Sprinkler and hydrant mains need a gate valve that one person can shut by hand and that stays fully open or fully shut for years between uses. Inspectors must see its position from across a plant room. It must stay where it is left, seal against flow from either side, and tolerate grit in the main. The stem seal must be renewable with the valve in the line. The valve stands upright on a store floor before it is fitted.

It bolts between existing DN150 pipe flanges. The valve carries the fire trade's 20.7 bar rating, though a PN16 line itself runs to 16 bar.

The maker is an ordinary valve works. It can call on machining, plate cutting, welding, forging, pressing, iron, bronze and investment foundries, rubber and plastics moulders, heat treatment, coating and plating, and stockists of seals, bearings and fasteners.

| Item | Target or limit |
|---|---|
| Volume | 3,000 a year |
| Face to face | 267 mm ± 3, EN 558 series 3 |
| Pipe flanges | EN 1092-2 PN16 DN150: 285 mm outside, at least 19 thick, 8 holes of 23 on a 240 circle, straddling the centre line |
| Clear way when open | 150 mm, round |
| Working pressure | 20.7 bar, either side |
| Shell test | 41.4 bar without yielding |
| Water | 0 to 80 °C |
| Pipe axis to highest point, open | 820 mm at most |
| Width across the pipe | 350 mm at most |
| Full travel | 20 turns at most, anticlockwise to open |
| Closing force at full pressure | 500 N at most for each of two hands |
| Overload at the wheel | 475 Nm without breaking |
| Gauge connection | G1/2, on one side of the gate |
| Mass | 58 kg, within a tenth |

---

## What the water does to the gate

Shut at 20.7 bar, the gate carries 2.07 MPa × π/4 × 151² = 37.1 kN. That load sets the friction to be overcome, the gate's strength and the load on its guides.

Closing thrust is seat friction of 0.3 × 37.1 = 11 kN, an estimated 6 kN for squeezing the seal along the floor, 1.5 kN for packing and 1.3 kN for water pushing the stem out. I take 20 kN.

The other cases are the 41.4 bar shell test and a 475 Nm pull on the wheel.

## Seen from across the room, tight after years

| Choice | Taken | Alternative | Why it loses |
|---|---|---|---|
| Showing position | Stem rises through the wheel, thread outside the water | Non-rising stem with an indicator | Shorter, but its thread sits in the water and the indicator needs its own drive |
| Sealing | Rubber-covered wedge on cast seats | Bare metal wedge on metal seats | Both metal faces need accurate finishing, and grit holds them apart |
| Thread | Tr28, two starts, 10 mm lead | One start, 5 mm lead | 102 Nm to close, but 153/5 = 31 turns against 20 allowed |
| Thrust bearing | Plain PTFE-lined bushes | Ball bearing | 73 Nm to close, but the thread can then run back |
| Bonnet joint | Iron stops, rubber bead in grooves | Flat gasket squeezed by the bolts | Its squeeze depends on the fitter's torque |

## A wedge that seals in one closed line

The seats slope 10° each. The wedge's rubber is 5 mm thick on the sealing faces and is squeezed 0.6 mm at the seats and 1.2 mm at the floor: 12% and 24%. Two lips on the rim, one beside each face, carry the seal across a smooth floor, so there is no pocket for grit. The same line exists on both sides, so flow may come from either.

The iron core is dished to save mass, leaving an 11 mm plate. Taken as a simply supported disc 170 mm across, it sees 1.24 × 2.07 × 85²/11² = 153 MPa, against a yield of 310.

Just off the seat, two PEEK shoes carry the 37.1 kN to ribs in the body. Each bears on about 710 mm², so the mean pressure is 18,550/710 = 26 MPa. The play of 1.5 mm on each flank lets the ribs stay as cast.

The lips reach 76.7 mm below the bore's axis and must rise past 75.5 mm above it. With 0.5 mm of play at the wedge nut that takes 152.7 mm. The stroke is 153.

## Closing by hand without creeping open

At a friction of 0.15 the thread takes 3.64 Nm per kN. The bush takes 0.08 × 28.5 mm = 2.28. Closing needs 20 × 5.92 = 118 Nm. The 306 mm wheel has 282 mm between rim centres, so each hand pulls 118/0.282 = 418 N.

The two-start thread does not always lock itself. At a low friction of 0.08 it runs back with 0.53 Nm per kN, while the bush, at half its usual friction, still holds 0.04 × 28.5 = 1.14. That is why the plain bush stays.

At 475 Nm the thrust is 475/5.92 = 80 kN, with 292 Nm in the stem. The 21.7 mm relief at its foot sees 216 MPa of direct stress and 146 of shear, 333 combined. Stainless 304 yields at about 205, so the stem is 420 bar, quenched and tempered, with a yield of 600.

## Keeping the pressure in

Four 2.5 mm stops set the joint's gap. The gasket's 9.5 mm bead sits in 7.5 mm between groove floors, squeezed by a fifth whatever the bolt torque.

At shell test the area inside the groove's outer wall, 30,700 mm², pushes with 127 kN. That is 32 kN on each M16 bolt, or 202 MPa.

Four rings of 6 mm braid seal the stem. The gland can follow them down 13 mm before its nuts run out of thread. An O-ring above the wedge nut meets a cone in the bonnet only when the valve is wide open.

## Pieces for 3,000 valves a year

| Piece | Material | Process | What it asks of the shape |
|---|---|---|---|
| Body, bonnet | Ductile iron | Sand cast, machined, two powder coats | 1.2° draft, room for 0.26 mm of coat |
| Handwheel, gland | Ductile iron | Sand cast, machined, powder coated | Drafted outline; bores cut afterwards |
| Wedge core | Ductile iron | Sand cast, blasted, phosphated, primed | No machined faces |
| Wedge rubber | EPDM | Moulded over the core | Places for pins that hold the core |
| Gasket | EPDM | Moulded | Room for the bead to bulge |
| Guide shoe | Carbon-filled PEEK | Injection moulded | Even 2 mm wall |
| Wedge nut | Stainless 304 | Investment cast, tapped | Cast slot for the pin |
| Stem | Stainless 420 | Turned, cross-drilled, polished | Thread run-out |
| Stem nut | Phosphor bronze | Turned, keyway milled | Short internal thread |
| Wheel nut | Stainless 304 | Cut from plate, turned, drilled | Thread relief |
| Wheel washer | Brass | Cut from sheet | Flat ring |
| Gland bush, plug | Brass | Turned; plug's flats milled | Chamfers |
| Gland bolt | 23MnB4 steel | Cold headed, hardened, zinc plated | Radius under the head |

EPDM suits water at 80 °C. Bought parts are the bonnet fasteners, gland nuts and washers, tip nut, set screw, yoke bushes, key, cross pin, O-ring, packing cord and plug seal.

## Order of assembly

1. Put the O-ring on the stem, screw on the wedge nut and pin it. Press the shoes into the wedge.
2. Fit the yoke bushes, stem nut, gland bush, gland bolts and gland to the bonnet.
3. Feed the stem up and wind the stem nut on to it. Lay the packing rings under the lifted gland, joints a quarter turn apart, and fit the gland nuts.
4. Slide the wedge on to its nut. Lay the gasket, lower the bonnet with the shoes on the ribs, and bolt down to the stops.
5. Fit the key, wheel, washer, wheel nut, set screw, tip nut and plug.

## Verdict on each target

| Target | Verdict |
|---|---|
| Volume | Met: castings, mouldings and turned parts suit 3,000 a year |
| Face to face | Met: 267 mm |
| Pipe flanges | Met as drilled: 285 mm, at least 20 thick, 8 holes of 23 on a 240 circle, straddling the centre line; the coat takes the holes to 22.5, which still clears M20 bolts |
| Clear way | Met as drawn, not yet shown in iron: the 151 mm bore is 150.5 inside its coat, where a 150 mm bore would leave 149.5. The bore stays as cast, and the usual casting tolerance exceeds that 0.5 mm, so bore and wedge must be drawn larger or a closer tolerance agreed with the foundry. The raised lips clear the uncoated bore by only 0.3 mm, so gauge it in the first castings |
| 20.7 bar, either side | To be tested for tightness |
| Shell at 41.4 bar | To be tested; the local peak, estimated at 280 MPa against 310 with 23 mm flanges and a 150 mm bore, must be estimated afresh for this shell |
| Water, 0 to 80 °C | Not shown, so counted as missed: EPDM suits it, but the peak at the lower ends of the PEEK shoes is not worked out, and they are untried in hot water |
| Height open | Met: 738 mm |
| Width | Met: 306 mm, at the wheel |
| Turns | Met: 153/10 = 15.3, anticlockwise to open |
| Hand force | To be tested; 418 N by handbook frictions |
| 475 Nm overload | To be tested: the stem nut's outer thread and the wedge core's hooks are expected to yield, and the test must show that they don't break |
| Gauge connection | Met: G1/2, 67 mm from the stem's axis along the pipe |
| Mass | Not shown: about 62.5 kg, with coating, against 63.8 is too close for an estimate; the first valve's weight decides whether the castings must lose iron |
| Visible position | Met: the stem stands 153 mm higher when open |
| Stays put | To be tested; rests on bush friction |
| Years between uses | Not shown: the rubber's lasting set, and its sticking to the seats after years shut, must be worked out and tried on aged wedges |
| Grit in the main | To be tested; rests on rubber faces and a smooth floor |
| Stem seal renewed in the line | Met: split rings under a lifting gland |
| Stands on the floor | Met on a level floor: two feet 122 mm wide |

The trade-offs are mine:

- **Friction:** a dry thread or dry seat raises the hand force. At 20 kN it reaches 500 N once the thread's friction is 0.23, so a grease that lasts between uses must be chosen.
- **Shoes:** in acetal an estimated 76 MPa would act at their lower ends, and its tensile yield is about 65 MPa even at room temperature. They are moulded in carbon-filled bearing-grade PEEK, which is stronger but costs more. It is also stiffer, so the peak must be worked out for it and the shoes tried at full pressure in water at 80 °C.
- **Overload:** the stem nut's outer thread is expected to begin yielding at 475 Nm. It is replaceable. Opening a stuck gate at that torque would also bend the two hooks that lift its core: 40 kN × 10.5 mm over 1,220 mm³ is 340 MPa, against a yield of 310. The target lets them yield but not break. If either breaks in the test, the outer thread must be made longer or larger, or the hooks thicker or longer.
- **Castings:** the body is thick behind the seats and needs chills there. The first castings must be cut open to look for shrinkage.
- **Mass:** thinner walls would bring it down, but the shell has little stress to spare. The pipe flanges are kept to 20 mm instead. At 23 mm the two would add 38,000 mm² × 6 mm × 7.1 g/cm³ = 1.6 kg, for about 64.1 against 63.8. The shell's peak stress must be estimated afresh for the thinner flanges and the first valve weighed, since 62.5 is itself an estimate.

Two unknown peaks hold up the release of the model that follows, as does the bore's tolerance. Its shoes have the size drawn for acetal, and if PEEK needs a larger one, the wedge and the body's ribs must change with it. The shell's peak must be known before the body's pattern is made.

design.py (build123d, millimetres) builds the pieces and their assembly, and ends with product, the parts list, where each made piece names the folder of its shop programs. Its other words: bodies: what moves as one, the first standing still; joins: how the copies of a body hold; joints: a tree, each at 0 in the pose drawn; holds_by: the pair that keeps a setting, or hand, or load; stops: copies that meet at the end of a range; couples: gears, screws, belts and cables; order: each copy with the way it comes from, and how far; show: about six seconds of the product at work; in_place: wound, tied or threaded where it sits; yearly: how many are made in a year; spec: the ratings, loads, sizes and flows of such a product; turn: leaves its place by turning; lead: screwed in along its way; tolerances: datums, sizes and fits that matter, by piece. Part 1 of 2:

FILE: design.py
import functools
import math

from build123d import *


DRAFT, ROUND = 1.2, 3  # of the sand castings
SLOPE = math.tan(math.radians(DRAFT))

# Body: origin where the bore's axis meets the stem's; parted on y = 0
AXIS_Z = 147  # the bore's axis above the feet
BORE, FACE_TO_FACE = 151, 267  # DN150 full bore; 150.5 inside the epoxy
WALL = 9
FLANGE_D, FLANGE_T = 285, 20  # pipe flanges: EN 1092-2 PN16 DN150, flat face
PIPE_PCD, PIPE_HOLE, PIPE_HOLES = 240, 23, 8  # drilled to EN 1092-2 PN16 DN150
MOUTH_D, MOUTH_DEPTH = 153, 22
FOOT_W = 122  # a full-width sole, which stands at 10 degrees with the gate open
NECK = [(-66, 32, 40, 24), (-20, 45, 85, 33), (25, 55, 98, 32), (75, 60, 99.5, 42), (125, 64, 100, 49), (172, 66, 111, 60)]  # z, half length, half width, corner radius
PAD_Y, PAD_W, PAD_LOW, PAD_TOP = 102, 52, -26, 120
WEB_T = 14
BODY_TOP, TOP_T = 186, 16
JOINT_CORNERS = [(106, 89, 18), (41, 147, 36)]  # bonnet joint: x, y, radius
BOLT_X, BOLT_Y, BOLT_HOLE = 82, 77, 17.5
NUT_SEAT_R, NUT_SEAT_OFF = 62.5, 33  # back faces for the bonnet nuts
PLUG_X, BOSS_D, BOSS_Y = -67, 46, 93
PLUG_THREAD, PLUG_PITCH = 20.955, 1.814  # gauge tapping G1/2 (ISO 228)
CHAMBER = (54, 90, 38)  # half length, half width, corner radius
SEAT_HALF, SEAT_ANGLE, SEAT_TOP = 27, 10, 87  # sloping seats
RUN_OUT = 42  # angle at which the chamber's sides leave the floor of the bore
GUIDE_T, GUIDE_Y = 10, 76  # guide ribs
BOLTS = [(sx * BOLT_X, sy * BOLT_Y) for sx, sy in ((1, 1), (-1, 1), (-1, -1), (1, -1))]

# Bonnet joint: the bolts draw the bonnet down on four iron stops; the gasket's bead is locked in a groove in each flange
JOINT_GAP, GASKET_INSET = 2.5, 2
STOP_D, STOP_PLAY = 36, 0.5  # round the bolts
GROOVE_R, GROOVE_Y, GROOVE_W, GROOVE_DEPTH = 76, 31, 10, 2.5  # middle line: two half circles about y = +-GROOVE_Y
BEAD_W, BEAD_H, BEAD_PLAY, GASKET_T = 6.5, 9.5, 0.3, 2.3  # drawn free; the bead is squeezed by a fifth, the web round it not at all
JOINT_Z = AXIS_Z + BODY_TOP + JOINT_GAP

# Bonnet with yoke: origin in the middle of its joint face; parted on x = 0
BONNET_T = 16.5
SPOT_D = 33  # level seats for the washers on the drafted flange
NOTCH_W, NOTCH_Z = 72, 12
DOME = [(2, 75, 106), (30, 74, 104), (58, 71, 95), (82, 58, 75), (97, 26, 35)]  # z, half length, half width
DOME_ROOM = [(-6, 66.5, 97), (26, 65, 95), (54, 62, 87), (75, 52, 68), (86, 27, 36)]
BOX_D, BOX_TOP = 64, 128
THROAT_D, BOX_BORE, BOX_FLOOR, BOX_LEAD = 29.5, 40.5, 96, 2  # stuffing box; 29 and 40 inside the epoxy
BACKSEAT_D, BACKSEAT_Z, CONE_D, CONE_ANGLE = 50, 87.5, 35, 30  # the wedge nut stops on the face and presses the O-ring into the cone
YOKE_D, YOKE_LOW, YOKE_TOP = 106, 117, 327
LEG_X, LEG_EDGE, LEG_Y, LEG_HOLLOW = 41, 39, 50, 82  # section of the legs
WINDOW_W, WINDOW_TOP, RELIEF_W, RELIEF_LOW = 63, 275, 84, 252
YOKE_BORE, YOKE_LEAD, THRUST_D, THRUST_Z = 55, 2, 67, 278  # seats of the two yoke bushes
RIB_W, RIB_Y, RIB_LOW, RIB_TOP = 35, 65, 60, 320
LUG_X, LUG_Y, LUG_LOW, LUG_TOP = 39, 55, 257, 291
FIN_T, FIN = 13, [(52, 100), (113, 56), (142, 14)]  # rib down the dome: y, z
EAR_W, EAR_X, EAR_LOW, EAR_LEDGE = 48, 67, 77, 115
GLAND_BOLT_X, EAR_SLOT = 53, 16
EAR_POCKET = 25.5  # keeps the gland bolt's head from turning

# Wedge: origin on the bore's axis, shut
WEDGE_R = 85
FLOOR_SQUEEZE, SEAT_SQUEEZE = 1.2, 0.6  # the rubber is drawn free, this far into floor and seats
SEAL_SKIN, SKIN, LINING = 5, 2.5, 2  # rubber on the sealing faces, outside, and in slot and channels
LIP_W, LIP_H = 7, 2.5  # the rim meets the floor with two lips, one beside each face
DISH_D, DISH_Z, DISH_FLOOR = 121, 5, 8  # they leave an iron plate 11 thick between them
WING_T, WING_Y, WING_TOP = 48, 86, 66  # guide wings, which carry the shoes
HEAD_L, HEAD_W, HEAD_LOW, HEAD_TOP, HEAD_R = 56, 102, 62, 118, 22
SLOT_Z, SLOT_PLAY, SLOT_FLOAT = 87, 0.5, 2  # T-slot for the wedge nut: play above it and to each side
TEE_W, TEE_T, TEE_H, TEE_NECK, TEE_NECK_L = 64, 14, 36, 34, 48  # wedge nut, as long as the head
PIN_D, PIN_L, PIN_Z = 6, 40, 7  # cross pin, ISO 8752
PIN_SLOT = (8, 6.4)  # high and wide: it takes the pin wherever within half a turn the stem's hole comes into line

# Guide shoe: origin in the middle of its back, open toward +y
SHOE_T, SHOE_L, SHOE_Z, SHOE_LIP_Y, SHOE_PRESS = 2, 98, 17, 87, 0.2
FLANK_PLAY, TIP_PLAY = 1.5, 2  # on the ribs, which stay as cast
PEG_D, PEG_L, PEG_PITCH = 10, 5, 48  # two pegs keep the shoe from sliding along its channel
DIMPLE_D, DIMPLE_DEPTH = 6, 2  # under each peg, which seals it, the mould's pin holds the wedge's core
SHOE_Y = GUIDE_Y - TIP_PLAY - SHOE_T
SHOES = [Rot(0, 0, turn) * Pos(0, SHOE_Y, SHOE_Z) for turn in (0, 180)]

# Stem: origin level with the top of the wedge nut
STEM_D, LEAD, STARTS, STROKE = 28, 10, 2, 153  # Tr28 x 10 (P5) left hand, ISO 2904
ROOT_D, NUT_MINOR, NUT_MAJOR, GROOVE_TIP, FLANK = 22.5, 23, 28.5, 1.8, 15
STEM_Z = AXIS_Z + SLOT_Z + TEE_H
FOOT_D, FOOT_PITCH, FOOT_L = 24, 1.5, 35.5
FOOT_RELIEF_D, FOOT_RELIEF_L = 21.7, 4  # DIN 76
O_BORE, O_CORD, O_GROOVE_D, O_TOP = 22.4, 5.3, 22.6, 6.5  # backseat O-ring, ISO 3601; it is squeezed, by a sixth, only when the valve is wide open
THREAD_LOW, RUN_OUT_L, NECK_D = 240, 13, 22  # the thread and its run-out stay above the packing
TIP_D, TIP_PITCH, TIP_L = 20, 1.5, 11
OVERTRAVEL = 4  # room under the tip nut, so that the rubber always seats first

# Stem nut: origin under its collar
COLLAR_D, COLLAR_T, END_PLAY = 60, 8, 0.6
THRUST_T, YOKE_BUSH_L, YOKE_BUSH_FLANGE = 2.5, 20, 65  # flanged PTFE-lined bushes 50 x 55, ISO 3547
JOURNAL_D = YOKE_BORE - 2 * THRUST_T - 0.05
SLEEVE_Z = JOINT_Z + THRUST_Z - THRUST_T - COLLAR_T
HUB_Z = JOINT_Z + YOKE_TOP + THRUST_T + END_PLAY
SLEEVE_THREAD, SLEEVE_PITCH, SLEEVE_BORE, NUT_L = 42, 1.5, 30, 50
KEY_B, KEY_H, KEY_L, KEY_SUNK, KEY_HUB = 10, 8, 32, 5, 3.3  # DIN 6885 A, small for its seat because the stem nut is hollow

# Handwheel: origin in the middle of its rim
WHEEL_D, RIM_D, SPOKES, WHEEL_TURN = 306, 24, 4, 20
HUB_D, HUB_H, HUB_LOW = 74, 40, 23
HUB_BORE = 45
SEAT_D = HUB_BORE - 0.05  # of the stem nut, in the hub
SPOKE_IN, SPOKE_OUT = (28, 20), (20, 14)  # width and height at the hub and at the rim
ARROW_X, ARROW_TOP, ARROW = 85, 10.5, [(3, -9), (3, -1), (8, -1), (8, 1), (1, 9.5)]  # cast on each spoke, pointing the way to open
SHIM_D, SHIM_HOLE, SHIM_T = 68, SLEEVE_THREAD + 0.5, 1.5  # wheel washer
CAP_AF, CAP_D, CAP_H, CAP_LIP, CAP_HOLE, CAP_TURN = 62, 68, 13, 2, 36, 12  # wheel nut; the tip nut passes through its lip
SET_Z, SET_TURN = 5, 22.5  # set screw that locks the wheel nut; its brass tip spares the bronze thread
SET_D, SET_L, SET_PITCH, SET_KEY, SET_SOCKET = 5, 10, 0.8, 2.5, 3
SET_TIP, SET_OUT, SET_IN = 2.4, 1.2, 1.1
CAP_Z = HUB_Z + HUB_H + SHIM_T
SLEEVE_L = CAP_Z + CAP_H - CAP_LIP - 1.5 - SLEEVE_Z
STEM_L = SLEEVE_Z + SLEEVE_L + OVERTRAVEL - STEM_Z

# Gland, packing and plug
RINGS, RING_H, RING_SPREAD = 4, 5.5, 0.5  # cut from 6 mm square braid; drawn pressed to this height, and this far into stem and box
BUSH_D, BUSH_BORE, BUSH_H, BUSH_COLLAR_D, BUSH_COLLAR_T = 39.6, 28.5, 32.5, 46, 4
BUSH_Z = JOINT_Z + BOX_FLOOR + RINGS * RING_H
GLAND_T, GLAND_R, GLAND_EAR_R, GLAND_BORE, GLAND_HOLE = 21, 28, 18, 31, 15.5
RECESS_D, RECESS_DEPTH = 47, 2  # centres the gland on the bush's collar
GLAND_Z = BUSH_Z + BUSH_H - RECESS_DEPTH
T_BOLT_D, T_BOLT_PITCH, T_BOLT_L, T_BOLT_THREAD = 14, 2, 80, 36
T_HEAD_D, T_HEAD_AF, T_HEAD_H, T_HEAD_R = 29, 24, 10, 0.7  # the head's two flats, and the radius under it
PLUG_COLLAR_D, PLUG_COLLAR_T, PLUG_HEAD_D, PLUG_H, PLUG_DIMPLE = 29, 3, 20.5, 17, 12
PLUG_L, SEAL_T = 14, 1.5  # thread and sealing ring
PLUG_AF = 18  # four flats on the round head, for a spanner

# Standard parts
BOLT_D, BOLT_L, BOLT_AF, BOLT_HEAD, NUT_H, WASHER_T = 16, 65, 24, 10, 14.8, 3  # bonnet: ISO 4017, 4032, 7089
GLAND_WASHER_T = 2.5  # ISO 7092

UP = (Align.CENTER, Align.CENTER, Align.MIN)


def mirrored(points):
    """The corners of an outline that is symmetric left and right, from those of its right half."""
    return points + [(-x, y) for x, y in points[::-1] if x]


def quartered(points):
    """The same for one that is symmetric about both axes, from its first quarter."""
    half = mirrored(points)
    return half + [(x, -y) for x, y in half[::-1] if y]


def round_corners(sketch, corners):
    """Rounds the corners (x, y, radius) of a sketch, and their mirror images."""
    for x, y, radius in corners:
        fillet([v for v in sketch.vertices() if math.dist((abs(v.X), abs(v.Y)), (abs(x), abs(y))) < 0.01], radius)


def oblong(a, b, radius):
    """A rounded oblong of half sizes a and b, whose long sides draw from y = 0."""
    with BuildSketch() as outline:
        Polygon(*quartered([(a + b * SLOPE, 0), (a, b)]), align=None)
        round_corners(outline, [(a, b, radius), (a + b * SLOPE, 0, 100)])
    return outline.face()


def joint_outline(inset=0):
    """The eight-sided bonnet joint; each square side draws from its middle."""
    (x1, y1, _), (x2, y2, _) = JOINT_CORNERS
    corners = [(x1 + y1 * SLOPE, 0, 200), *JOINT_CORNERS, (0, y2 + x2 * SLOPE, 200)]
    with BuildSketch() as outline:
        Polygon(*quartered([c[:2] for c in corners]), align=None)
        round_corners(outline, corners)
        if inset:
            offset(amount=-inset)
    return outline.face()


def track(radius, width):
    """A band of that width round the joint's opening, whose middle line has that radius at both ends."""
    with BuildSketch() as band:
        SlotCenterToCenter(2 * GROOVE_Y, 2 * radius + width, rotation=90)
        SlotCenterToCenter(2 * GROOVE_Y, 2 * radius - width, rotation=90, mode=Mode.SUBTRACT)
    return band.face()


def gate_outline(radius, half, top):
    """Seen along the bore: its floor, two tangents that rise from it, and upright sides."""
    a = math.radians(RUN_OUT)
    y, z = radius * math.sin(a), -radius * math.cos(a)
    knee = z + (half - y) * math.tan(a)
    with BuildSketch() as outline:
        with BuildLine():
            ThreePointArc((-y, z), (0, -radius), (y, z))
            Polyline((y, z), (half, knee), (half, top), (-half, top), (-half, knee), (-y, z))
        make_face()
    return outline.face()


def seat_x(z):
    return SEAT_HALF + z * math.tan(math.radians(SEAT_ANGLE))


def pipe_flange():
    face = FACE_TO_FACE / 2
    with BuildPart() as flange:
        with BuildSketch(Plane.YZ.offset(face)) as outline:
            Circle(FLANGE_D / 2)
            with Locations((0, -AXIS_Z)):
                Rectangle(FOOT_W, 30, align=(Align.CENTER, Align.MIN))
            fillet(outline.vertices().filter_by_position(Axis.Y, -AXIS_Z, -BORE / 2), ROUND + 1)
        extrude(amount=-2 * FLANGE_T)
        split(bisect_by=Plane((face - FLANGE_T, -FLANGE_D / 2, 0), z_dir=(1, SLOPE, 0)))
        fillet(flange.faces().sort_by(Axis.X)[0].edges(), ROUND)
        split(bisect_by=Plane.XZ)
        mirror(about=Plane.XZ)
    return flange.part


def side_pad():
    w = PAD_W / 2
    with BuildPart() as pad:
        with BuildSketch(Plane.XZ.offset(PAD_Y)) as outline:
            with BuildLine():
                Polyline((-w, PAD_TOP - 7), (-w, PAD_LOW), (w, PAD_LOW), (w, PAD_TOP - 7))
                ThreePointArc((w, PAD_TOP - 7), (0, PAD_TOP), (-w, PAD_TOP - 7))
            make_face()
            fillet(outline.vertices(), 8)
        extrude(amount=-44, taper=-38)
        fillet(pad.faces().sort_by(Axis.Y)[0].edges(), 5)
    return pad.part


def neck():
    """The neck and its flange, whose underside draws from y = 0."""
    with BuildPart() as part:
        with BuildSketch(Plane.XY.offset(BODY_TOP)):
            add(joint_outline())
        extrude(amount=-2 * TOP_T)
        split(bisect_by=Plane((0, -BOLT_Y, BODY_TOP - TOP_T - 1.8), z_dir=(0, SLOPE, 1)))
        fillet(part.faces().sort_by(Axis.Z)[0].edges(), 2)
        loft([Pos(0, 0, z) * oblong(*sizes) for z, *sizes in NECK])
        fillet(part.edges(Select.NEW), 4)
        split(bisect_by=Plane.XZ)
        mirror(about=Plane.XZ)
    return part.part


@functools.cache
def body_outside():
    inner = FACE_TO_FACE / 2 - FLANGE_T / 2
    with BuildPart() as body:
        add(neck())
        Cylinder(BORE / 2 + WALL, 2 * inner, rotation=(20, 90, 0))
        fillet(body.edges(Select.NEW), 18)
        for turn in (0, 180):
            add(side_pad(), rotation=(0, 0, turn))
            fillet(body.edges(Select.NEW), 6)
            add(pipe_flange(), rotation=(0, 0, turn))
            fillet(body.edges(Select.NEW), 7)
        # webs from the pipe flanges up to the top flange
        with BuildSketch(Plane.XZ):
            edge, under = JOINT_CORNERS[0][0] - 2, BODY_TOP - TOP_T
            Polygon(*mirrored([(inner, BORE / 2), (inner, FLANGE_D / 2 - 3), (edge, under - 10), (edge, under + 2)]), align=None)
        extrude(amount=WEB_T / 2, both=True, taper=3)
        fillet(body.edges(Select.NEW), 1.5)
        # boss for the plug
        with BuildSketch(Plane.XZ.offset(BOSS_Y)):
            with Locations((PLUG_X, 0)):
                Circle(BOSS_D / 2)
        extrude(amount=-20, taper=-8)
        fillet(body.edges(Select.NEW), ROUND)
    return body.part


@functools.cache
def body_room(past=0):
    """The waterway and the wedge's chamber, drawn on past the three faces."""
    a, b, _ = CHAMBER
    top = BODY_TOP + past
    with BuildPart() as room:
        with BuildSketch(Plane.YZ):
            add(gate_outline(BORE / 2, b + 1, top))
        extrude(amount=2 * a, both=True)
        with BuildSketch(Plane.XZ):
            side = [(seat_x(-BORE / 2 - 1), -BORE / 2 - 1), (seat_x(SEAT_TOP), SEAT_TOP), (a + 3, SEAT_TOP + 18), (a + 3, top)]
            Polygon(*mirrored(side), align=None)
        extrude(amount=2 * b, both=True, mode=Mode.INTERSECT)
        with BuildSketch(Plane.XY.offset(-BORE)) as section:
            add(oblong(*CHAMBER))
            with GridLocations(0, 2 * b, 1, 2):
                Rectangle(GUIDE_T, 2 * (b - GUIDE_Y), mode=Mode.SUBTRACT)
            round_corners(section, [(GUIDE_T / 2, GUIDE_Y, 2), (GUIDE_T / 2, b, 2.5)])
        extrude(amount=BORE + top, mode=Mode.INTERSECT)
        Cylinder(BORE / 2, FACE_TO_FACE + 2 * past, rotation=(180, 90, 0))
    return room.part


def make_body():
    with BuildPart() as body:
        add(body_outside())
        add(body_room(10), mode=Mode.SUBTRACT)
        for s in (1, -1):
            with Locations(Plane((s * FACE_TO_FACE / 2, 0, 0), x_dir=(0, 1, 0), z_dir=(s, 0, 0))):
                Hole(MOUTH_D / 2, MOUTH_DEPTH)
                with PolarLocations(PIPE_PCD / 2, PIPE_HOLES, 180 / PIPE_HOLES):
                    Hole(PIPE_HOLE / 2, FLANGE_T + 6)
        with Locations(*[(x, y, BODY_TOP) for x, y in BOLTS]):
            Cylinder(STOP_D / 2, JOINT_GAP, align=UP)
            Hole(BOLT_HOLE / 2, TOP_T + 2)
        with BuildSketch(Plane.XY.offset(BODY_TOP - GROOVE_DEPTH)):
            add(track(GROOVE_R, GROOVE_W))
        extrude(amount=GROOVE_DEPTH + JOINT_GAP, mode=Mode.SUBTRACT)
        with BuildSketch(Plane.XY.offset(BODY_TOP - TOP_T)):
            with GridLocations(2 * (BOLT_X + NUT_SEAT_OFF), 2 * (BOLT_Y + NUT_SEAT_OFF), 2, 2):
                Circle(NUT_SEAT_R)
        extrude(amount=-8, mode=Mode.SUBTRACT)
        with Locations(Plane((PLUG_X, -BOSS_Y, 0), z_dir=(0, -1, 0))):
            Hole(PLUG_THREAD / 2, 30)
    return body.part


def dome(rows):
    with BuildPart() as shell:
        for z, a, b in rows:
            with BuildSketch(Plane.XY.offset(z)):
                Ellipse(a, b)
        loft()
    return shell.part


def bonnet_flange():
    reach = 120
    high, low = BONNET_T + 0.7 + (reach + BOLT_X) * SLOPE, NOTCH_Z + (reach + BOLT_X) * SLOPE
    with BuildPart() as flange:
        with BuildSketch(Plane.YZ.offset(-reach)) as profile:
            side = [(NOTCH_W / 2 - 9, low), (NOTCH_W / 2 + 2, high), (160, high), (160, -10)]
            Polygon(*mirrored(side), align=None)
            round_corners(profile, [(*corner, 12) for corner in side[:2]])
        extrude(amount=2 * reach, dir=(1, 0, -SLOPE))
        with BuildSketch():
            add(joint_outline())
        extrude(amount=2 * high, mode=Mode.INTERSECT)
        fillet([e for e in flange.edges(Select.NEW) if e.center().Z > 1], 2)
    return flange.part


def yoke_legs():
    """Both legs as one bar, hollowed toward the rib."""
    with BuildPart() as legs:
        with BuildSketch(Plane.XY.offset(YOKE_LOW)) as section:
            root = RIB_W / 2
            corners = [(LEG_X, LEG_EDGE, 5), (root + 2, LEG_Y, 8), (root - 6, RIB_Y - 3, 5)]
            Polygon(*quartered([c[:2] for c in corners]), align=None)
            round_corners(section, corners)
        extrude(amount=LUG_LOW + 8 - YOKE_LOW)
        fillet(legs.faces().sort_by(Axis.Z)[0].edges(), 4)
    return legs.part


def window():
    """The room between the legs."""
    with BuildPart() as room:
        with BuildSketch(Plane.YZ) as outline:
            w, v = WINDOW_W / 2, RELIEF_W / 2
            side = [(w, BOX_TOP), (w, RELIEF_LOW - 8), (v, RELIEF_LOW), (v, WINDOW_TOP)]
            Polygon(*mirrored(side), align=None)
            fillet(outline.vertices(), 6)
        extrude(amount=EAR_X + 2, both=True, taper=-DRAFT)
        with BuildSketch(Plane.XZ) as profile:
            Polygon((0, BOX_TOP + 4), (LEG_HOLLOW / 2, BOX_TOP + 4), (LEG_HOLLOW / 2, RELIEF_LOW + 10), (0, RELIEF_LOW + 10), align=None)
            round_corners(profile, [(LEG_HOLLOW / 2, BOX_TOP + 4, 12)])
        revolve(axis=Axis.Z)
    return room.part


def yoke_head():
    with BuildPart() as head:
        with BuildSketch(Plane.XY.offset(BOX_TOP + 10)):
            add(rib_section())
        extrude(amount=RIB_TOP - BOX_TOP - 10)
        fillet(head.faces().sort_by(Axis.Z)[-1].edges(), 2.5)
        with Locations((0, 0, WINDOW_TOP - 8)):
            Cylinder(YOKE_D / 2, YOKE_TOP - WINDOW_TOP + 8, align=UP)
        fillet(head.edges(Select.NEW).filter_by_position(Axis.Z, WINDOW_TOP, YOKE_TOP), 4)
        add(yoke_lugs())
    return head.part


def yoke_lugs():
    with BuildPart() as lugs:
        with BuildSketch(Plane.YZ) as outline:
            side = [(WINDOW_W / 2 - 4, LUG_LOW - 40), (LUG_Y, LUG_LOW), (LUG_Y, LUG_TOP)]
            Polygon(*mirrored(side), align=None)
            fillet(outline.vertices(), 4)
        extrude(amount=LUG_X, both=True, taper=DRAFT)
        fillet([e for f in lugs.faces().filter_by(Axis.X) for e in f.edges()], 2)
    return lugs.part


def rib_section(core=0):
    """The rib that runs up both legs; low down it blends into the stuffing box."""
    with BuildSketch() as section:
        corners = [(RIB_W / 2, RIB_Y - 1.5, ROUND), (0, RIB_Y, 10)]
        Polygon(*quartered([c[:2] for c in corners]), align=None)
        round_corners(section, corners)
        if core:
            Circle(core / 2)
            round_corners(section, [(RIB_W / 2, math.sqrt(core**2 - RIB_W**2) / 2, 6)])
    return section.face()


def dome_fin():
    with BuildPart() as fin:
        with BuildSketch(Plane.YZ):
            with BuildLine():
                ThreePointArc(*FIN)
                Polyline(FIN[2], (FIN[0][0], FIN[2][1]), FIN[0])
            make_face()
        extrude(amount=FIN_T / 2, both=True)
        fillet(fin.edges().filter_by(GeomType.CIRCLE), 4)
    return fin.part

def ear():
    with BuildPart() as lug:
        with BuildSketch(Plane.YZ):
            with Locations((0, BOX_TOP - 0.3)):
                Rectangle(EAR_W + 2, 60, align=(Align.CENTER, Align.MAX))
        extrude(amount=EAR_X + 1, taper=DRAFT)
        with BuildSketch(Plane.XZ):
            Polygon((10, EAR_LOW), (37, EAR_LOW), (EAR_X, EAR_LEDGE), (EAR_X, BOX_TOP + 1), (10, BOX_TOP + 1), align=None)
        extrude(amount=EAR_W, both=True, mode=Mode.INTERSECT)
        fillet(lug.edges().filter_by(Axis.Y).filter_by_position(Axis.X, EAR_X - 1, EAR_X + 1), 5)
        fillet([e for e in lug.edges().filter_by(Axis.Y, reverse=True) if e.center().X > 11 and e.center().Z > EAR_LOW + 1], ROUND)
    return lug.part

@functools.cache
def bonnet_outside():
    with BuildPart() as bonnet:
        add(bonnet_flange())
        add(dome(DOME))
        fillet(bonnet.edges(Select.NEW), 5)
        with BuildSketch(Plane.XY.offset(RIB_LOW)):
            add(rib_section(BOX_D))
        extrude(amount=BOX_TOP + 10 - RIB_LOW)
        fillet(bonnet.edges(Select.NEW), 5)
        add(ear())
        fillet(bonnet.edges(Select.NEW), 4)
        for turn in (0, 180):
            add(dome_fin(), rotation=(0, 0, turn))
            fillet(bonnet.edges(Select.NEW), 2.5)
        split(bisect_by=Plane.YZ)
        mirror(about=Plane.YZ)
        add([yoke_head(), yoke_legs()])
        # slots and pockets for the gland bolts
        for width, start, z, high in ((EAR_SLOT, GLAND_BOLT_X - EAR_SLOT / 2, EAR_LEDGE, 20), (EAR_POCKET, GLAND_BOLT_X - T_HEAD_D / 2 - 1.5, EAR_LEDGE - 22, 22)):
            with BuildSketch(Plane.XY.offset(z)) as slot:
                w = width / 2
                Polygon((start, -w), (start + 40, -w - 40 * SLOPE), (start + 40, w + 40 * SLOPE), (start, w), align=None)
                round_corners(slot, [(start, w, 6)])
                mirror(about=Plane.YZ)
            extrude(amount=high, mode=Mode.SUBTRACT)
    return bonnet.part


def box_mouth():
    """The cast lead-in for the packing."""
    box = BOX_BORE / 2
    return turned([(0, BOX_TOP - BOX_LEAD - 4), (box - 4, BOX_TOP - BOX_LEAD - 4), (box + BOX_LEAD + 1, BOX_TOP + 1), (0, BOX_TOP + 1)])


def make_bonnet():
    with BuildPart() as bonnet:
        add(bonnet_outside())
        add([dome(DOME_ROOM), window()], mode=Mode.SUBTRACT)
        with BuildSketch():
            add(track(GROOVE_R, GROOVE_W))
        extrude(amount=GROOVE_DEPTH, mode=Mode.SUBTRACT)
        # backseat, throat and stuffing box
        seat, cone, throat, box = BACKSEAT_D / 2, CONE_D / 2, THROAT_D / 2, BOX_BORE / 2
        rise = (cone - throat) / math.tan(math.radians(CONE_ANGLE))
        add(turned([(0, BACKSEAT_Z - 10), (seat, BACKSEAT_Z - 10), (seat, BACKSEAT_Z), (cone, BACKSEAT_Z), (throat, BACKSEAT_Z + rise),
                    (throat, BOX_FLOOR), (box, BOX_FLOOR), (box, BOX_TOP + 2), (0, BOX_TOP + 2)]), mode=Mode.SUBTRACT)
        add(box_mouth(), mode=Mode.SUBTRACT)
        # seats of the yoke bushes
        face, bore = THRUST_D / 2, YOKE_BORE / 2
        add(turned([(0, WINDOW_TOP - 3), (face, WINDOW_TOP - 3), (face, THRUST_Z), (bore + YOKE_LEAD, THRUST_Z), (bore, THRUST_Z + YOKE_LEAD),
                    (bore, YOKE_TOP - YOKE_LEAD), (bore + YOKE_LEAD, YOKE_TOP), (0, YOKE_TOP)]), mode=Mode.SUBTRACT)
        with Locations(*[(x, y, BONNET_T + 4) for x, y in BOLTS]):
            CounterBoreHole(BOLT_HOLE / 2, SPOT_D / 2, 4, BONNET_T + 5)
    return bonnet.part


def make_gasket():
    """Origin in the middle of its thickness; the bead lies against the grooves' outer walls and centres the bonnet."""
    radius = GROOVE_R + (GROOVE_W - BEAD_W) / 2 - BEAD_PLAY
    with BuildPart() as gasket:
        with BuildSketch():
            add(track(radius, BEAD_W))
        extrude(amount=BEAD_H / 2, both=True)
        fillet([e for f in gasket.faces().filter_by(Axis.Z) for e in f.edges()], 2.5)
        with BuildSketch():
            add(joint_outline(GASKET_INSET))
            SlotCenterToCenter(2 * GROOVE_Y, 2 * radius, rotation=90, mode=Mode.SUBTRACT)
            with Locations(*BOLTS):
                Circle(STOP_D / 2 + STOP_PLAY, mode=Mode.SUBTRACT)
        extrude(amount=GASKET_T / 2, both=True)
    return gasket.part


def channel(grow):
    """A guide shoe's outside with its pegs, grown by so much and drawn on past its ends and lips."""
    half = GUIDE_T / 2 + FLANK_PLAY + SHOE_T + grow
    with BuildPart() as bar:
        with BuildSketch(Plane.XZ.offset(grow)):
            Rectangle(2 * half - 0.1, SHOE_L + 20)
        extrude(amount=-40, taper=-0.6)
        fillet(bar.faces().sort_by(Axis.Y)[0].edges().filter_by(Axis.Z), 3 + grow)
        with BuildSketch(Plane.XZ.offset(PEG_L + grow)):
            with GridLocations(0, PEG_PITCH, 1, 2):
                Circle(PEG_D / 2 + grow)
        extrude(amount=-2 * PEG_L, taper=-1)
    return bar.part


def lined_channel():
    """The room that the rubber leaves for a shoe, and the two dimples behind it."""
    with BuildPart() as room:
        add(channel(-SHOE_PRESS))
        with BuildSketch(Plane.XZ.offset(PEG_L + LINING + DIMPLE_DEPTH)):
            with GridLocations(0, PEG_PITCH, 1, 2):
                Circle(DIMPLE_D / 2)
        extrude(amount=-2 * PEG_L, taper=-3)
    return room.part


def shoe_outline():
    """Seen along the bore, its ends follow the floor of the chamber."""
    lip, end, slope = SHOE_LIP_Y - SHOE_Y, SHOE_L / 2, math.tan(math.radians(RUN_OUT))
    with BuildPart() as outline:
        with BuildSketch(Plane.YZ):
            Polygon((-10, -end - 10 * slope), (lip, lip * slope - end), (lip, end - lip * slope), (-10, end + 10 * slope), align=None)
        extrude(amount=WING_T, both=True)
    return outline.part


def make_guide_shoe():
    with BuildPart() as shoe:
        add(channel(0))
        add(channel(-SHOE_T), mode=Mode.SUBTRACT)
        add(shoe_outline(), mode=Mode.INTERSECT)
    return shoe.part


def between_seats(inset):
    """The room between the two seats' planes, less so much on each."""
    with BuildPart() as room:
        with BuildSketch(Plane.XZ):
            Polygon(*mirrored([(seat_x(z) - inset, z) for z in (-BORE / 2 - 5, WEDGE_R + 5)]), align=None)
        extrude(amount=WING_Y + 10, both=True)
    return room.part


def tee_slot(grow):
    """The slot for the wedge nut, grown by so much; it draws both ways from its middle."""
    with BuildPart() as slot:
        with BuildSketch(Plane.YZ) as outline:
            wide, neck, hook = TEE_W / 2 + SLOT_FLOAT + grow, TEE_NECK / 2 + SLOT_FLOAT + grow, SLOT_Z + TEE_T + SLOT_PLAY + grow
            corners = [(wide, SLOT_Z - grow, 1.5 + grow), (wide, hook, 1.5 + grow), (neck, hook, 3.5 - grow), (neck, HEAD_TOP + 10, 1)]
            Polygon(*mirrored([c[:2] for c in corners]), align=None)
            round_corners(outline, corners)
        extrude(amount=HEAD_L / 2 + 20, both=True, taper=-DRAFT * bool(grow))
    return slot.part


@functools.cache
def wedge_form(seal, skin):
    """The wedge's outside, less so much on its sealing faces and so much elsewhere."""
    r, floor = WEDGE_R - skin, BORE / 2 + FLOOR_SQUEEZE - seal
    with BuildPart() as wedge:
        with BuildSketch(Plane.YZ):
            add(gate_outline(floor, r, 0))
            with BuildLine():
                Line((-r, 0), (r, 0))
                ThreePointArc((r, 0), (0, r), (-r, 0))
            make_face()
        extrude(amount=50, both=True, taper=DRAFT * bool(skin))
        # guide wings
        with BuildPart(mode=Mode.PRIVATE) as wings:
            with BuildSketch(Plane.YZ) as outline:
                add(gate_outline(floor - LIP_H - 0.5, WING_Y - skin, WING_TOP - skin))
                fillet(outline.vertices().group_by(Axis.Y)[-1], 18 - skin)
            extrude(amount=WING_T / 2 - skin, both=True, taper=DRAFT)
            fillet([e for f in wings.faces().filter_by(Axis.X) for e in f.edges()], 6 - skin)
        add(wings.part)
        add(between_seats(seal - SEAT_SQUEEZE), mode=Mode.INTERSECT)
        # head for the wedge nut
        with BuildSketch(Plane.YZ) as head:
            with Locations((0, HEAD_LOW)):
                Rectangle(HEAD_W - 2 * skin, HEAD_TOP - HEAD_LOW - skin, align=(Align.CENTER, Align.MIN))
            fillet(head.vertices().group_by(Axis.Y)[-1], HEAD_R - skin)
        extrude(amount=HEAD_L / 2 - skin, both=True, taper=DRAFT)
        # dished faces
        with BuildPart(mode=Mode.PRIVATE) as dish:
            with BuildSketch(Plane.YZ.offset(DISH_FLOOR - skin)):
                with Locations((0, DISH_Z)):
                    Circle(DISH_D / 2 + skin - 3)
            extrude(amount=40, taper=-6)
            fillet(dish.faces().sort_by(Axis.X)[0].edges(), ROUND + skin)
            mirror(about=Plane.YZ)
        add(dish.part, mode=Mode.SUBTRACT)
    return wedge.part


@functools.cache
def make_wedge_core():
    with BuildPart() as core:
        add(wedge_form(SEAL_SKIN, SKIN))
        add([tee_slot(LINING), *[place * room for place in SHOES for room in (channel(LINING), lined_channel())]], mode=Mode.SUBTRACT)
    return core.part


def lip_hollow():
    """What is taken from the rim between its lips."""
    with BuildPart() as hollow:
        with BuildSketch(Plane.YZ):
            add(gate_outline(BORE / 2 + 4, WING_Y + 5, 0))
            add(gate_outline(BORE / 2 + FLOOR_SQUEEZE - LIP_H, WING_Y + 5, 0), mode=Mode.SUBTRACT)
        extrude(amount=WING_T, both=True)
        add(between_seats(LIP_W - SEAT_SQUEEZE), mode=Mode.INTERSECT)
    return hollow.part


@functools.cache
def covered_wedge():
    with BuildPart() as wedge:
        add(wedge_form(0, 0))
        add([tee_slot(0), lip_hollow(), *[place * lined_channel() for place in SHOES]], mode=Mode.SUBTRACT)
    return wedge.part


def make_wedge_rubber():
    """It covers the core all over, the nut's slot and the channels too."""
    with BuildPart() as rubber:
        add(covered_wedge())
        add(make_wedge_core(), mode=Mode.SUBTRACT)
    return rubber.part


def tee_blank(stock=0):
    with BuildPart() as tee:
        with BuildSketch():
            RectangleRounded(HEAD_L, TEE_W, 5)
        extrude(amount=TEE_T)
        fillet([e for f in tee.faces().filter_by(Axis.Z) for e in f.edges()], 1.5)
        with BuildSketch():
            SlotOverall(TEE_NECK_L, TEE_NECK)
        extrude(amount=TEE_H + stock)
        fillet(tee.edges(Select.NEW).filter_by_position(Axis.Z, 1, TEE_H - 1), 1.5)
        with BuildSketch(Plane.YZ):
            with Locations((0, PIN_Z)):
                SlotOverall(*PIN_SLOT, rotation=90)
        extrude(amount=HEAD_L, both=True, mode=Mode.SUBTRACT)
    return tee.part


def make_wedge_nut():
    with BuildPart() as nut:
        add(tee_blank())
        Hole(FOOT_D / 2)
    return nut.part


def turned(profile):
    """A piece turned about z from its half section (radius, z)."""
    with BuildPart() as piece:
        with BuildSketch(Plane.XZ):
            Polygon(*profile, align=None)
        revolve(axis=Axis.Z)
    return piece.part


def thread_grooves(root, crest, low, high):
    """The turns of the trapezoidal groove between two heights, from its root's diameter out past its crest's."""
    pitch, r0, r1 = LEAD / STARTS, root / 2, crest / 2 + math.copysign(0.2, crest - root)
    w0, w1 = GROOVE_TIP / 2, GROOVE_TIP / 2 + abs(r1 - r0) * math.tan(math.radians(FLANK))
    with BuildPart() as turn:
        with BuildSketch(Plane.XZ):
            Polygon((r0, -w0), (r1, -w1), (r1, w1), (r0, w0), align=None)
        sweep(path=Edge.make_helix(LEAD, LEAD, r0, lefthand=True), is_frenet=True)
    return [Pos(0, 0, low + k * pitch) * turn.part for k in range(math.ceil((high - low) / pitch))]


def stem_profile():
    r, foot, tip, groove, neck = STEM_D / 2, FOOT_D / 2, TIP_D / 2, O_GROOVE_D / 2, NECK_D / 2
    low, relief = THREAD_LOW - RUN_OUT_L, FOOT_RELIEF_D / 2
    return [(0, -FOOT_L), (foot - 1.5, -FOOT_L), (foot, 1.5 - FOOT_L), (foot, -FOOT_RELIEF_L), (relief, -FOOT_RELIEF_L), (relief, 0),
            (groove, 0), (groove, O_TOP), (r - 0.5, O_TOP), (r, O_TOP + 0.5),
            (r, low), (neck, low), (neck, THREAD_LOW), (r, THREAD_LOW), (r, STEM_L - 1.5), (r - 1.5, STEM_L),
            (tip - 1.1, STEM_L), (tip - 1.1, STEM_L + 2.5), (tip, STEM_L + 2.5), (tip, STEM_L + TIP_L - 1), (tip - 1, STEM_L + TIP_L), (0, STEM_L + TIP_L)]


def make_stem():
    with BuildPart() as stem:
        add(turned(stem_profile()))
        for groove in thread_grooves(ROOT_D, STEM_D, THREAD_LOW - LEAD, STEM_L):
            add(groove & Pos(0, 0, THREAD_LOW - 1) * Box(40, 40, STEM_L, align=UP, mode=Mode.PRIVATE), mode=Mode.SUBTRACT)
        with Locations(Plane.YZ * Pos(0, PIN_Z - TEE_H)):
            Hole(PIN_D / 2)
    return stem.part


def sleeve_profile():
    shoulder, seat, thread = HUB_Z - SLEEVE_Z, SEAT_D / 2, SLEEVE_THREAD / 2
    end, inner = shoulder + HUB_H - 2.5, SLEEVE_L - NUT_L
    return [(SLEEVE_BORE / 2, 0), (COLLAR_D / 2, 0), (COLLAR_D / 2, COLLAR_T),
            (JOURNAL_D / 2, COLLAR_T), (JOURNAL_D / 2, shoulder - 0.5), (JOURNAL_D / 2 - 0.5, shoulder),
            (seat, shoulder), (seat, end - 0.5), (seat - 0.5, end),
            (thread - 1.1, end), (thread - 1.1, end + 2.5), (thread, end + 2.5), (thread, SLEEVE_L - 1), (thread - 1, SLEEVE_L),
            (NUT_MINOR / 2, SLEEVE_L), (NUT_MINOR / 2, inner), (SLEEVE_BORE / 2, inner)]


KEY_PLANE = Plane((HUB_BORE / 2 - KEY_SUNK, 0, HUB_Z - SLEEVE_Z + HUB_H / 2 - 1.5), x_dir=(0, 0, 1), z_dir=(1, 0, 0))
MESH_Z = STEM_Z + THREAD_LOW + LEAD / STARTS / 2 + LEAD * WHEEL_TURN / -360 - SLEEVE_Z  # where a groove of the nut faces a crest of the stem


def make_stem_nut():
    with BuildPart() as nut:
        add(turned(sleeve_profile()))
        inner = SLEEVE_L - NUT_L
        for groove in thread_grooves(NUT_MAJOR, NUT_MINOR, inner - (inner - MESH_Z) % LEAD - LEAD, SLEEVE_L + 2):
            add(groove, mode=Mode.SUBTRACT)
        with BuildSketch(KEY_PLANE):
            SlotOverall(KEY_L, KEY_B)
        extrude(amount=KEY_H, mode=Mode.SUBTRACT)
    return nut.part


@functools.cache
def wheel_casting():
    r, hub, top = (WHEEL_D - RIM_D) / 2, HUB_D / 2, HUB_H - HUB_LOW
    with BuildPart() as wheel:
        with BuildSketch(Plane.XZ) as profile:
            Polygon((0, -HUB_LOW), (hub - 0.7, -HUB_LOW), (hub, 0), (hub - 0.5, top), (0, top), align=None)
            round_corners(profile, [(hub - 0.7, HUB_LOW, 2), (hub - 0.5, top, 2)])
        revolve(axis=Axis.Z)
        Torus(r, RIM_D / 2, rotation=(0, 0, 45))
        with BuildPart(mode=Mode.PRIVATE) as spoke:
            for x, (wide, high) in ((hub - 10, SPOKE_IN), (r, SPOKE_OUT)):
                with BuildSketch(Plane.YZ.offset(x)):
                    RectangleRounded(wide, high, 0.4 * high)
            loft()
        with PolarLocations(0, SPOKES):
            add(spoke.part)
        fillet(wheel.edges(Select.NEW), 4)
        with BuildSketch():
            with PolarLocations(ARROW_X, SPOKES):
                Polygon(*mirrored(ARROW), align=None)
        extrude(amount=ARROW_TOP, taper=2)
    return wheel.part


def make_handwheel():
    with BuildPart() as wheel:
        add(wheel_casting())
        Hole(HUB_BORE / 2)
        Box(HUB_BORE / 2 + KEY_HUB, KEY_B, 2 * HUB_H, align=(Align.MIN, Align.CENTER, Align.CENTER), mode=Mode.SUBTRACT)
    return wheel.part


def cap_profile():
    r, thread, under = CAP_D / 2, SLEEVE_THREAD / 2, CAP_H - CAP_LIP
    return [(thread, 0), (r - 2, 0), (r, 1), (r, CAP_H - 1.5), (r - 3, CAP_H), (CAP_HOLE / 2, CAP_H), (CAP_HOLE / 2, under),
            (thread + 0.25, under), (thread + 0.25, under - 2.5), (thread, under - 2.5)]


SET_PLACE = Rot(0, 0, SET_TURN) * Location((CAP_AF / 2, 0, SET_Z), (0, 90, 0))


def make_wheel_nut():
    with BuildPart() as nut:
        add(turned(cap_profile()))
        with BuildSketch():
            RegularPolygon(CAP_AF / 2, 8, major_radius=False)
        extrude(amount=CAP_H, mode=Mode.INTERSECT)
        with Locations(SET_PLACE):
            Hole(SET_D / 2, SET_L + 1)
    return nut.part


def ring(inside, outside, high):
    with BuildPart() as washer:
        with BuildSketch():
            Circle(outside / 2)
            Circle(inside / 2, mode=Mode.SUBTRACT)
        extrude(amount=high)
    return washer.part


def make_wheel_washer():
    return ring(SHIM_HOLE, SHIM_D, SHIM_T)


def bush_profile():
    bore, r, collar, under = BUSH_BORE / 2, BUSH_D / 2, BUSH_COLLAR_D / 2, BUSH_H - BUSH_COLLAR_T
    return [(bore, 0), (r - 0.5, 0), (r, 0.5), (r, under), (collar, under), (collar, BUSH_H), (bore, BUSH_H)]


def make_gland_bush():
    return turned(bush_profile())


def gland_outline():
    with BuildSketch() as outline:
        lean = math.asin((GLAND_R - GLAND_EAR_R) / GLAND_BOLT_X)
        s, c = math.sin(lean), math.cos(lean)
        Polygon(*quartered([(GLAND_BOLT_X + GLAND_EAR_R * s, GLAND_EAR_R * c), (GLAND_R * s, GLAND_R * c)]), align=None)
        Circle(GLAND_R)
        with GridLocations(2 * GLAND_BOLT_X, 0, 2, 1):
            Circle(GLAND_EAR_R)
    return outline.face()


def gland_casting():
    with BuildPart() as gland:
        with BuildSketch(Plane.XY.offset(GLAND_T / 2)):
            add(gland_outline())
        extrude(amount=GLAND_T / 2, both=True, taper=2)
        fillet([e for f in gland.faces().filter_by(Axis.Z) for e in f.edges()], ROUND)
    return gland.part


def make_gland():
    with BuildPart() as gland:
        add(gland_casting())
        with Locations(Plane.XY.reverse()):
            CounterBoreHole(GLAND_BORE / 2, RECESS_D / 2, RECESS_DEPTH)
        with GridLocations(2 * GLAND_BOLT_X, 0, 2, 1):
            Hole(GLAND_HOLE / 2)
    return gland.part


def t_bolt_profile():
    r, head = T_BOLT_D / 2, T_HEAD_D / 2
    return [(0, -T_HEAD_H), (head - 2, -T_HEAD_H), (head, 2 - T_HEAD_H), (head, 0), (r, 0), (r, T_BOLT_L - 1.3), (r - 1.3, T_BOLT_L), (0, T_BOLT_L)]


def make_gland_bolt():
    with BuildPart() as bolt:
        add(turned(t_bolt_profile()))
        fillet(bolt.edges().filter_by(GeomType.CIRCLE).filter_by_position(Axis.Z, -1, 1).sort_by(SortBy.RADIUS)[0], T_HEAD_R)
        Box(2 * T_HEAD_D, T_HEAD_AF, 3 * T_BOLT_L, mode=Mode.INTERSECT)
    return bolt.part


def plug_profile():
    r, collar, head = PLUG_THREAD / 2, PLUG_COLLAR_D / 2, PLUG_HEAD_D / 2
    return [(0, -PLUG_L), (r - 1.3, -PLUG_L), (r, 1.3 - PLUG_L), (r, -3), (r - 1.3, -3), (r - 1.3, 0),
            (collar, 0), (collar, PLUG_COLLAR_T - 1), (collar - 1, PLUG_COLLAR_T), (head, PLUG_COLLAR_T), (head, PLUG_H - 1.5), (head - 1.5, PLUG_H),
            (PLUG_DIMPLE / 2, PLUG_H), (PLUG_DIMPLE / 2, PLUG_H - 0.5), (0, PLUG_H - 0.5)]

def make_plug():
    with BuildPart() as plug:
        add(turned(plug_profile()))
        with BuildSketch(Plane.XY.offset(PLUG_COLLAR_T + 1)):
            Circle(PLUG_COLLAR_D / 2)
            Rectangle(PLUG_AF, PLUG_AF, mode=Mode.SUBTRACT)
        extrude(amount=PLUG_H, mode=Mode.SUBTRACT)
    return plug.part


def hexagon(af, high, bore=0):
    with BuildPart() as head:
        r, cut = af / math.sqrt(3), 0.062 * af
        add(turned([(bore / 2, 0), (af / 2, 0), (r, cut), (r, high - cut), (af / 2, high), (bore / 2, high)]))
        with BuildSketch():
            RegularPolygon(r, 6)
        extrude(amount=high, mode=Mode.INTERSECT)
    return head.part

def make_bonnet_bolt():
    with BuildPart() as bolt:
        r = BOLT_D / 2
        add(hexagon(BOLT_AF, BOLT_HEAD))
        add(turned([(0, 0), (r, 0), (r, 0.6 - BOLT_L), (r - 0.6, -BOLT_L), (0, -BOLT_L)]))
    return bolt.part


def make_set_screw():
    with BuildPart() as screw:
        with Locations((0, 0, SET_OUT)):
            Cylinder(SET_D / 2, SET_L - SET_OUT, align=UP)
        chamfer(screw.edges().filter_by(GeomType.CIRCLE), 0.6 * SET_PITCH)
        with Locations((0, 0, SET_OUT)):
            Cylinder(SET_TIP / 2, SET_IN, align=UP, mode=Mode.SUBTRACT)
        with BuildSketch(Plane.XY.offset(SET_L)):
            RegularPolygon(SET_KEY / 2, 6, major_radius=False)
        extrude(amount=-SET_SOCKET, mode=Mode.SUBTRACT)
    return screw.part


def make_set_screw_tip():
    with BuildPart() as tip:
        Cylinder(SET_TIP / 2, SET_OUT + SET_IN, align=UP)
        chamfer(tip.edges().sort_by(Axis.Z)[0], 0.08 * SET_TIP)
    return tip.part


def make_yoke_bush():
    """Its flange stands on z = 0."""
    r, bore, flange, end = YOKE_BORE / 2, YOKE_BORE / 2 - THRUST_T, YOKE_BUSH_FLANGE / 2, THRUST_T - YOKE_BUSH_L
    with BuildPart() as bush:
        add(turned([(bore, end), (r - 0.4, end), (r, end + 1), (r, 0), (flange, 0), (flange, THRUST_T), (bore, THRUST_T)]))
        fillet(bush.edges().filter_by(GeomType.CIRCLE).group_by(Axis.Z)[-1].sort_by(SortBy.RADIUS)[0], 2)
    return bush.part


def make_packing_ring():
    """A length of braid laid round the stem, its ends cut on the slant."""
    with BuildPart() as packing:
        add(ring(STEM_D - 2 * RING_SPREAD, BOX_BORE + 2 * RING_SPREAD, RING_H))
        with Locations((0, 0, RING_H / 2)):
            Box(BOX_BORE, 0.1, 3 * RING_H, rotation=(45, 0, 0), align=(Align.MIN, Align.CENTER, Align.CENTER), mode=Mode.SUBTRACT)
    return packing.part


def make_key():
    with BuildPart() as key:
        with BuildSketch():
            SlotOverall(KEY_L, KEY_B)
        extrude(amount=KEY_H)
        chamfer([e for f in key.faces().filter_by(Axis.Z) for e in f.edges()], 0.5)
    return key.part


def make_cross_pin():
    with BuildPart() as pin:
        Cylinder(PIN_D / 2, PIN_L)
        chamfer(pin.edges().filter_by(GeomType.CIRCLE), 1.2, 0.6)
        Hole(PIN_D / 2 - 1.2)
        Box(0.7, PIN_D, PIN_L, align=(Align.CENTER, Align.MAX, Align.CENTER), mode=Mode.SUBTRACT)
    return pin.part


if __name__ == "__main__":
    bolt, washer, nut = make_bonnet_bolt(), ring(17, 30, WASHER_T), hexagon(BOLT_AF, NUT_H, BOLT_D)
    t_bolt, gland_washer, gland_nut = make_gland_bolt(), ring(15, 24, GLAND_WASHER_T), hexagon(21, 12.8, T_BOLT_D)
    yoke_bush, packing, shoe = make_yoke_bush(), make_packing_ring(), make_guide_shoe()
    under, gland_top, ears = AXIS_Z + BODY_TOP - TOP_T, GLAND_Z + GLAND_T, (GLAND_BOLT_X, -GLAND_BOLT_X)
    wheel, cap = Rot(0, 0, WHEEL_TURN), Pos(0, 0, CAP_Z) * Rot(0, 0, CAP_TURN)
    lock = cap * SET_PLACE * Pos(0, 0, -SET_L)
    tapping = Location((PLUG_X, -BOSS_Y, AXIS_Z), (90, 0, 0))
    assembly = Compound(children=[
        Pos(0, 0, AXIS_Z) * make_body(),  # Body-1
        Pos(0, 0, JOINT_Z - JOINT_GAP / 2) * make_gasket(),  # Gasket-1
        Pos(0, 0, JOINT_Z) * make_bonnet(),  # Bonnet-1
        *[Pos(x, y, JOINT_Z + BONNET_T + WASHER_T) * bolt for x, y in BOLTS],  # Bonnet bolt
        *[Pos(x, y, JOINT_Z + BONNET_T) * washer for x, y in BOLTS],  # Bonnet washer
        *[Pos(x, y, under - NUT_H) * nut for x, y in BOLTS],  # Bonnet nut
        Pos(0, 0, AXIS_Z) * make_wedge_core(),  # Wedge core-1
        Pos(0, 0, AXIS_Z) * make_wedge_rubber(),  # Wedge rubber-1
        *[Pos(0, 0, AXIS_Z) * place * shoe for place in SHOES],  # Guide shoe
        Pos(0, 0, AXIS_Z + SLOT_Z) * make_wedge_nut(),  # Wedge nut-1
        Location((0, 0, AXIS_Z + SLOT_Z + PIN_Z), (0, 90, 0)) * make_cross_pin(),  # Cross pin-1
        Pos(0, 0, STEM_Z) * make_stem(),  # Stem-1
        Pos(0, 0, STEM_Z + O_TOP / 2) * Torus((O_BORE + O_CORD) / 2, O_CORD / 2),  # Backseat O-ring-1
        Pos(0, 0, STEM_Z + STEM_L) * Rot(0, 0, 30) * hexagon(30, 10, TIP_D),  # Tip nut-1
        *[Pos(0, 0, JOINT_Z + BOX_FLOOR + k * RING_H) * Rot(0, 0, 90 * k) * packing for k in range(RINGS)],  # Packing ring
        Pos(0, 0, BUSH_Z) * make_gland_bush(),  # Gland bush-1
        Pos(0, 0, GLAND_Z) * make_gland(),  # Gland-1
        *[Pos(x, 0, JOINT_Z + EAR_LEDGE) * t_bolt for x in ears],  # Gland bolt
        *[Pos(x, 0, gland_top) * gland_washer for x in ears],  # Gland washer
        *[Pos(x, 0, gland_top + GLAND_WASHER_T) * gland_nut for x in ears],  # Gland nut
        Pos(0, 0, SLEEVE_Z) * wheel * make_stem_nut(),  # Stem nut-1
        *[Location((0, 0, JOINT_Z + z), (turn, 0, 0)) * yoke_bush for z, turn in ((THRUST_Z, 180), (YOKE_TOP, 0))],  # Yoke bush
        Pos(0, 0, SLEEVE_Z) * wheel * KEY_PLANE.location * make_key(),  # Key-1
        Pos(0, 0, HUB_Z + HUB_LOW) * wheel * make_handwheel(),  # Handwheel-1
        Pos(0, 0, HUB_Z + HUB_H) * make_wheel_washer(),  # Wheel washer-1
        cap * make_wheel_nut(),  # Wheel nut-1
        lock * make_set_screw(),  # Set screw-1
        lock * make_set_screw_tip(),  # Set screw tip-1
        tapping * ring(21.2, 26, SEAL_T),  # Plug seal-1
        tapping * Pos(0, 0, SEAL_T) * make_plug(),  # Plug-1
    ])


def copies(name, count):
    return [f"{name}-{k + 1}" for k in range(count)]


def outward(degrees):
    return [math.cos(math.radians(degrees)), math.sin(math.radians(degrees)), 0]


def thread(male, d, pitch, low, high):
    return {"male": male, "d": d, "pitch": pitch, "from": [0, 0, low], "to": [0, 0, high]}


RED, TURNS = "#d5141a paint", STROKE / LEAD
IRON = {"material": "ductile iron", "finish": RED}
BRASS = {"material": "brass C360", "finish": "brass"}
STAINLESS = {"material": "stainless steel 304", "finish": "stainless steel"}
SET_SCREW = "set screw with brass tip M5 x 10, socket 2.5, stainless A2"
ABOVE, BELOW = [0, 0, 1], [0, 0, -1]
product = {
    "name": "OS&Y resilient wedge gate valve DN150 PN16 for water",
    "yearly": 3000,
    "pieces": {
        "Body": {"folder": "body", **IRON, "threads": [{"male": False, "d": PLUG_THREAD, "pitch": PLUG_PITCH, "from": [PLUG_X, -BOSS_Y, 0], "to": [PLUG_X, -BORE / 2, 0]}]},
        "Bonnet": {"folder": "bonnet", **IRON},
        "Handwheel": {"folder": "handwheel", **IRON},
        "Gland": {"folder": "gland", **IRON},
        "Wedge core": {"folder": "wedge_core", "material": "ductile iron", "finish": "black paint"},
        "Wedge rubber": {"folder": "wedge_rubber", "material": "rubber EPDM", "finish": "black rubber"},
        "Gasket": {"folder": "gasket", "material": "rubber EPDM", "finish": "black rubber"},
        "Guide shoe": {"folder": "guide_shoe", "material": "PEEK plastic, carbon-filled", "finish": "black plastic"},
        "Wedge nut": {"folder": "wedge_nut", **STAINLESS, "threads": [thread(False, FOOT_D, FOOT_PITCH, 0, TEE_H)]},
        "Stem": {"folder": "stem", **STAINLESS, "material": "stainless steel 420",  # bar X20Cr13 +QT800 (EN 10088-3), bought quenched and tempered
                 "threads": [thread(True, FOOT_D, FOOT_PITCH, -FOOT_L, -FOOT_RELIEF_L), thread(True, TIP_D, TIP_PITCH, STEM_L + 2.5, STEM_L + TIP_L)]},
        "Stem nut": {"folder": "stem_nut", "material": "phosphor bronze", "finish": "bronze", "threads": [thread(True, SLEEVE_THREAD, SLEEVE_PITCH, CAP_Z - SLEEVE_Z, SLEEVE_L)]},
        "Wheel nut": {"folder": "wheel_nut", **STAINLESS, "threads": [thread(False, SLEEVE_THREAD, SLEEVE_PITCH, 0, CAP_H - CAP_LIP - 2.5)]},
        "Wheel washer": {"folder": "wheel_washer", "material": "brass C260", "finish": "brass"},
        "Gland bush": {"folder": "gland_bush", **BRASS},
        "Gland bolt": {"folder": "gland_bolt", "material": "bolt steel 23MnB4", "finish": "#c8a850 zinc steel", "threads": [thread(True, T_BOLT_D, T_BOLT_PITCH, T_BOLT_L - T_BOLT_THREAD, T_BOLT_L)]},
        "Plug": {"folder": "plug", **BRASS, "threads": [thread(True, PLUG_THREAD, PLUG_PITCH, -PLUG_L, -3)]},
        "Bonnet bolt": {"bought": f"ISO4017 M{BOLT_D}x{BOLT_L}", **STAINLESS},
        "Bonnet washer": {"bought": "ISO7089 M16", **STAINLESS},
        "Bonnet nut": {"bought": "ISO4032 M16", **STAINLESS},
        "Gland nut": {"bought": "ISO4032 M14", **STAINLESS},
        "Gland washer": {"bought": "small washer ISO 7092 M14, 15 x 24 x 2.5, stainless A2", **STAINLESS, "grams": 5.4},
        "Tip nut": {"bought": "thin nut ISO 8675 M20 x 1.5, stainless A2, with thread lock", **STAINLESS, "grams": 36, "threads": [thread(False, TIP_D, TIP_PITCH, 0, 10)]},
        "Set screw": {"bought": SET_SCREW, **STAINLESS, "grams": 0.92, "threads": [thread(True, SET_D, SET_PITCH, SET_OUT, SET_L)]},
        "Set screw tip": {"bought": SET_SCREW, "material": "brass", "finish": "brass", "grams": 0.088},
        "Yoke bush": {"bought": "flanged PTFE composite bush 50 x 55 x 20, flange 65, bronze-backed", "material": "bronze strip with PTFE lining", "finish": "bronze", "grams": 82},
        "Key": {"bought": "parallel key DIN6885 A 10 x 8 x 32, steel C45", "material": "steel C45", "finish": "bright steel", "grams": 18.75},
        "Cross pin": {"bought": "slotted spring pin ISO 8752 6 x 40, heavy duty, stainless", "material": "stainless spring steel 301", "finish": "stainless steel", "grams": 5.3},
        "Backseat O-ring": {"bought": f"ORING {O_BORE}x{O_CORD}", "material": "rubber EPDM", "finish": "black rubber"},
        "Packing ring": {"bought": "braided gland packing cord, 6 mm square, graphited cotton, cut to 107 mm", "material": "cotton cord", "finish": "dark grey plastic", "grams": 5.8},
        "Plug seal": {"bought": "flat sealing ring DIN 7603 21 x 26 x 1.5, copper, for G 1/2", "material": "copper, annealed", "finish": "copper", "grams": 2.38},
    },
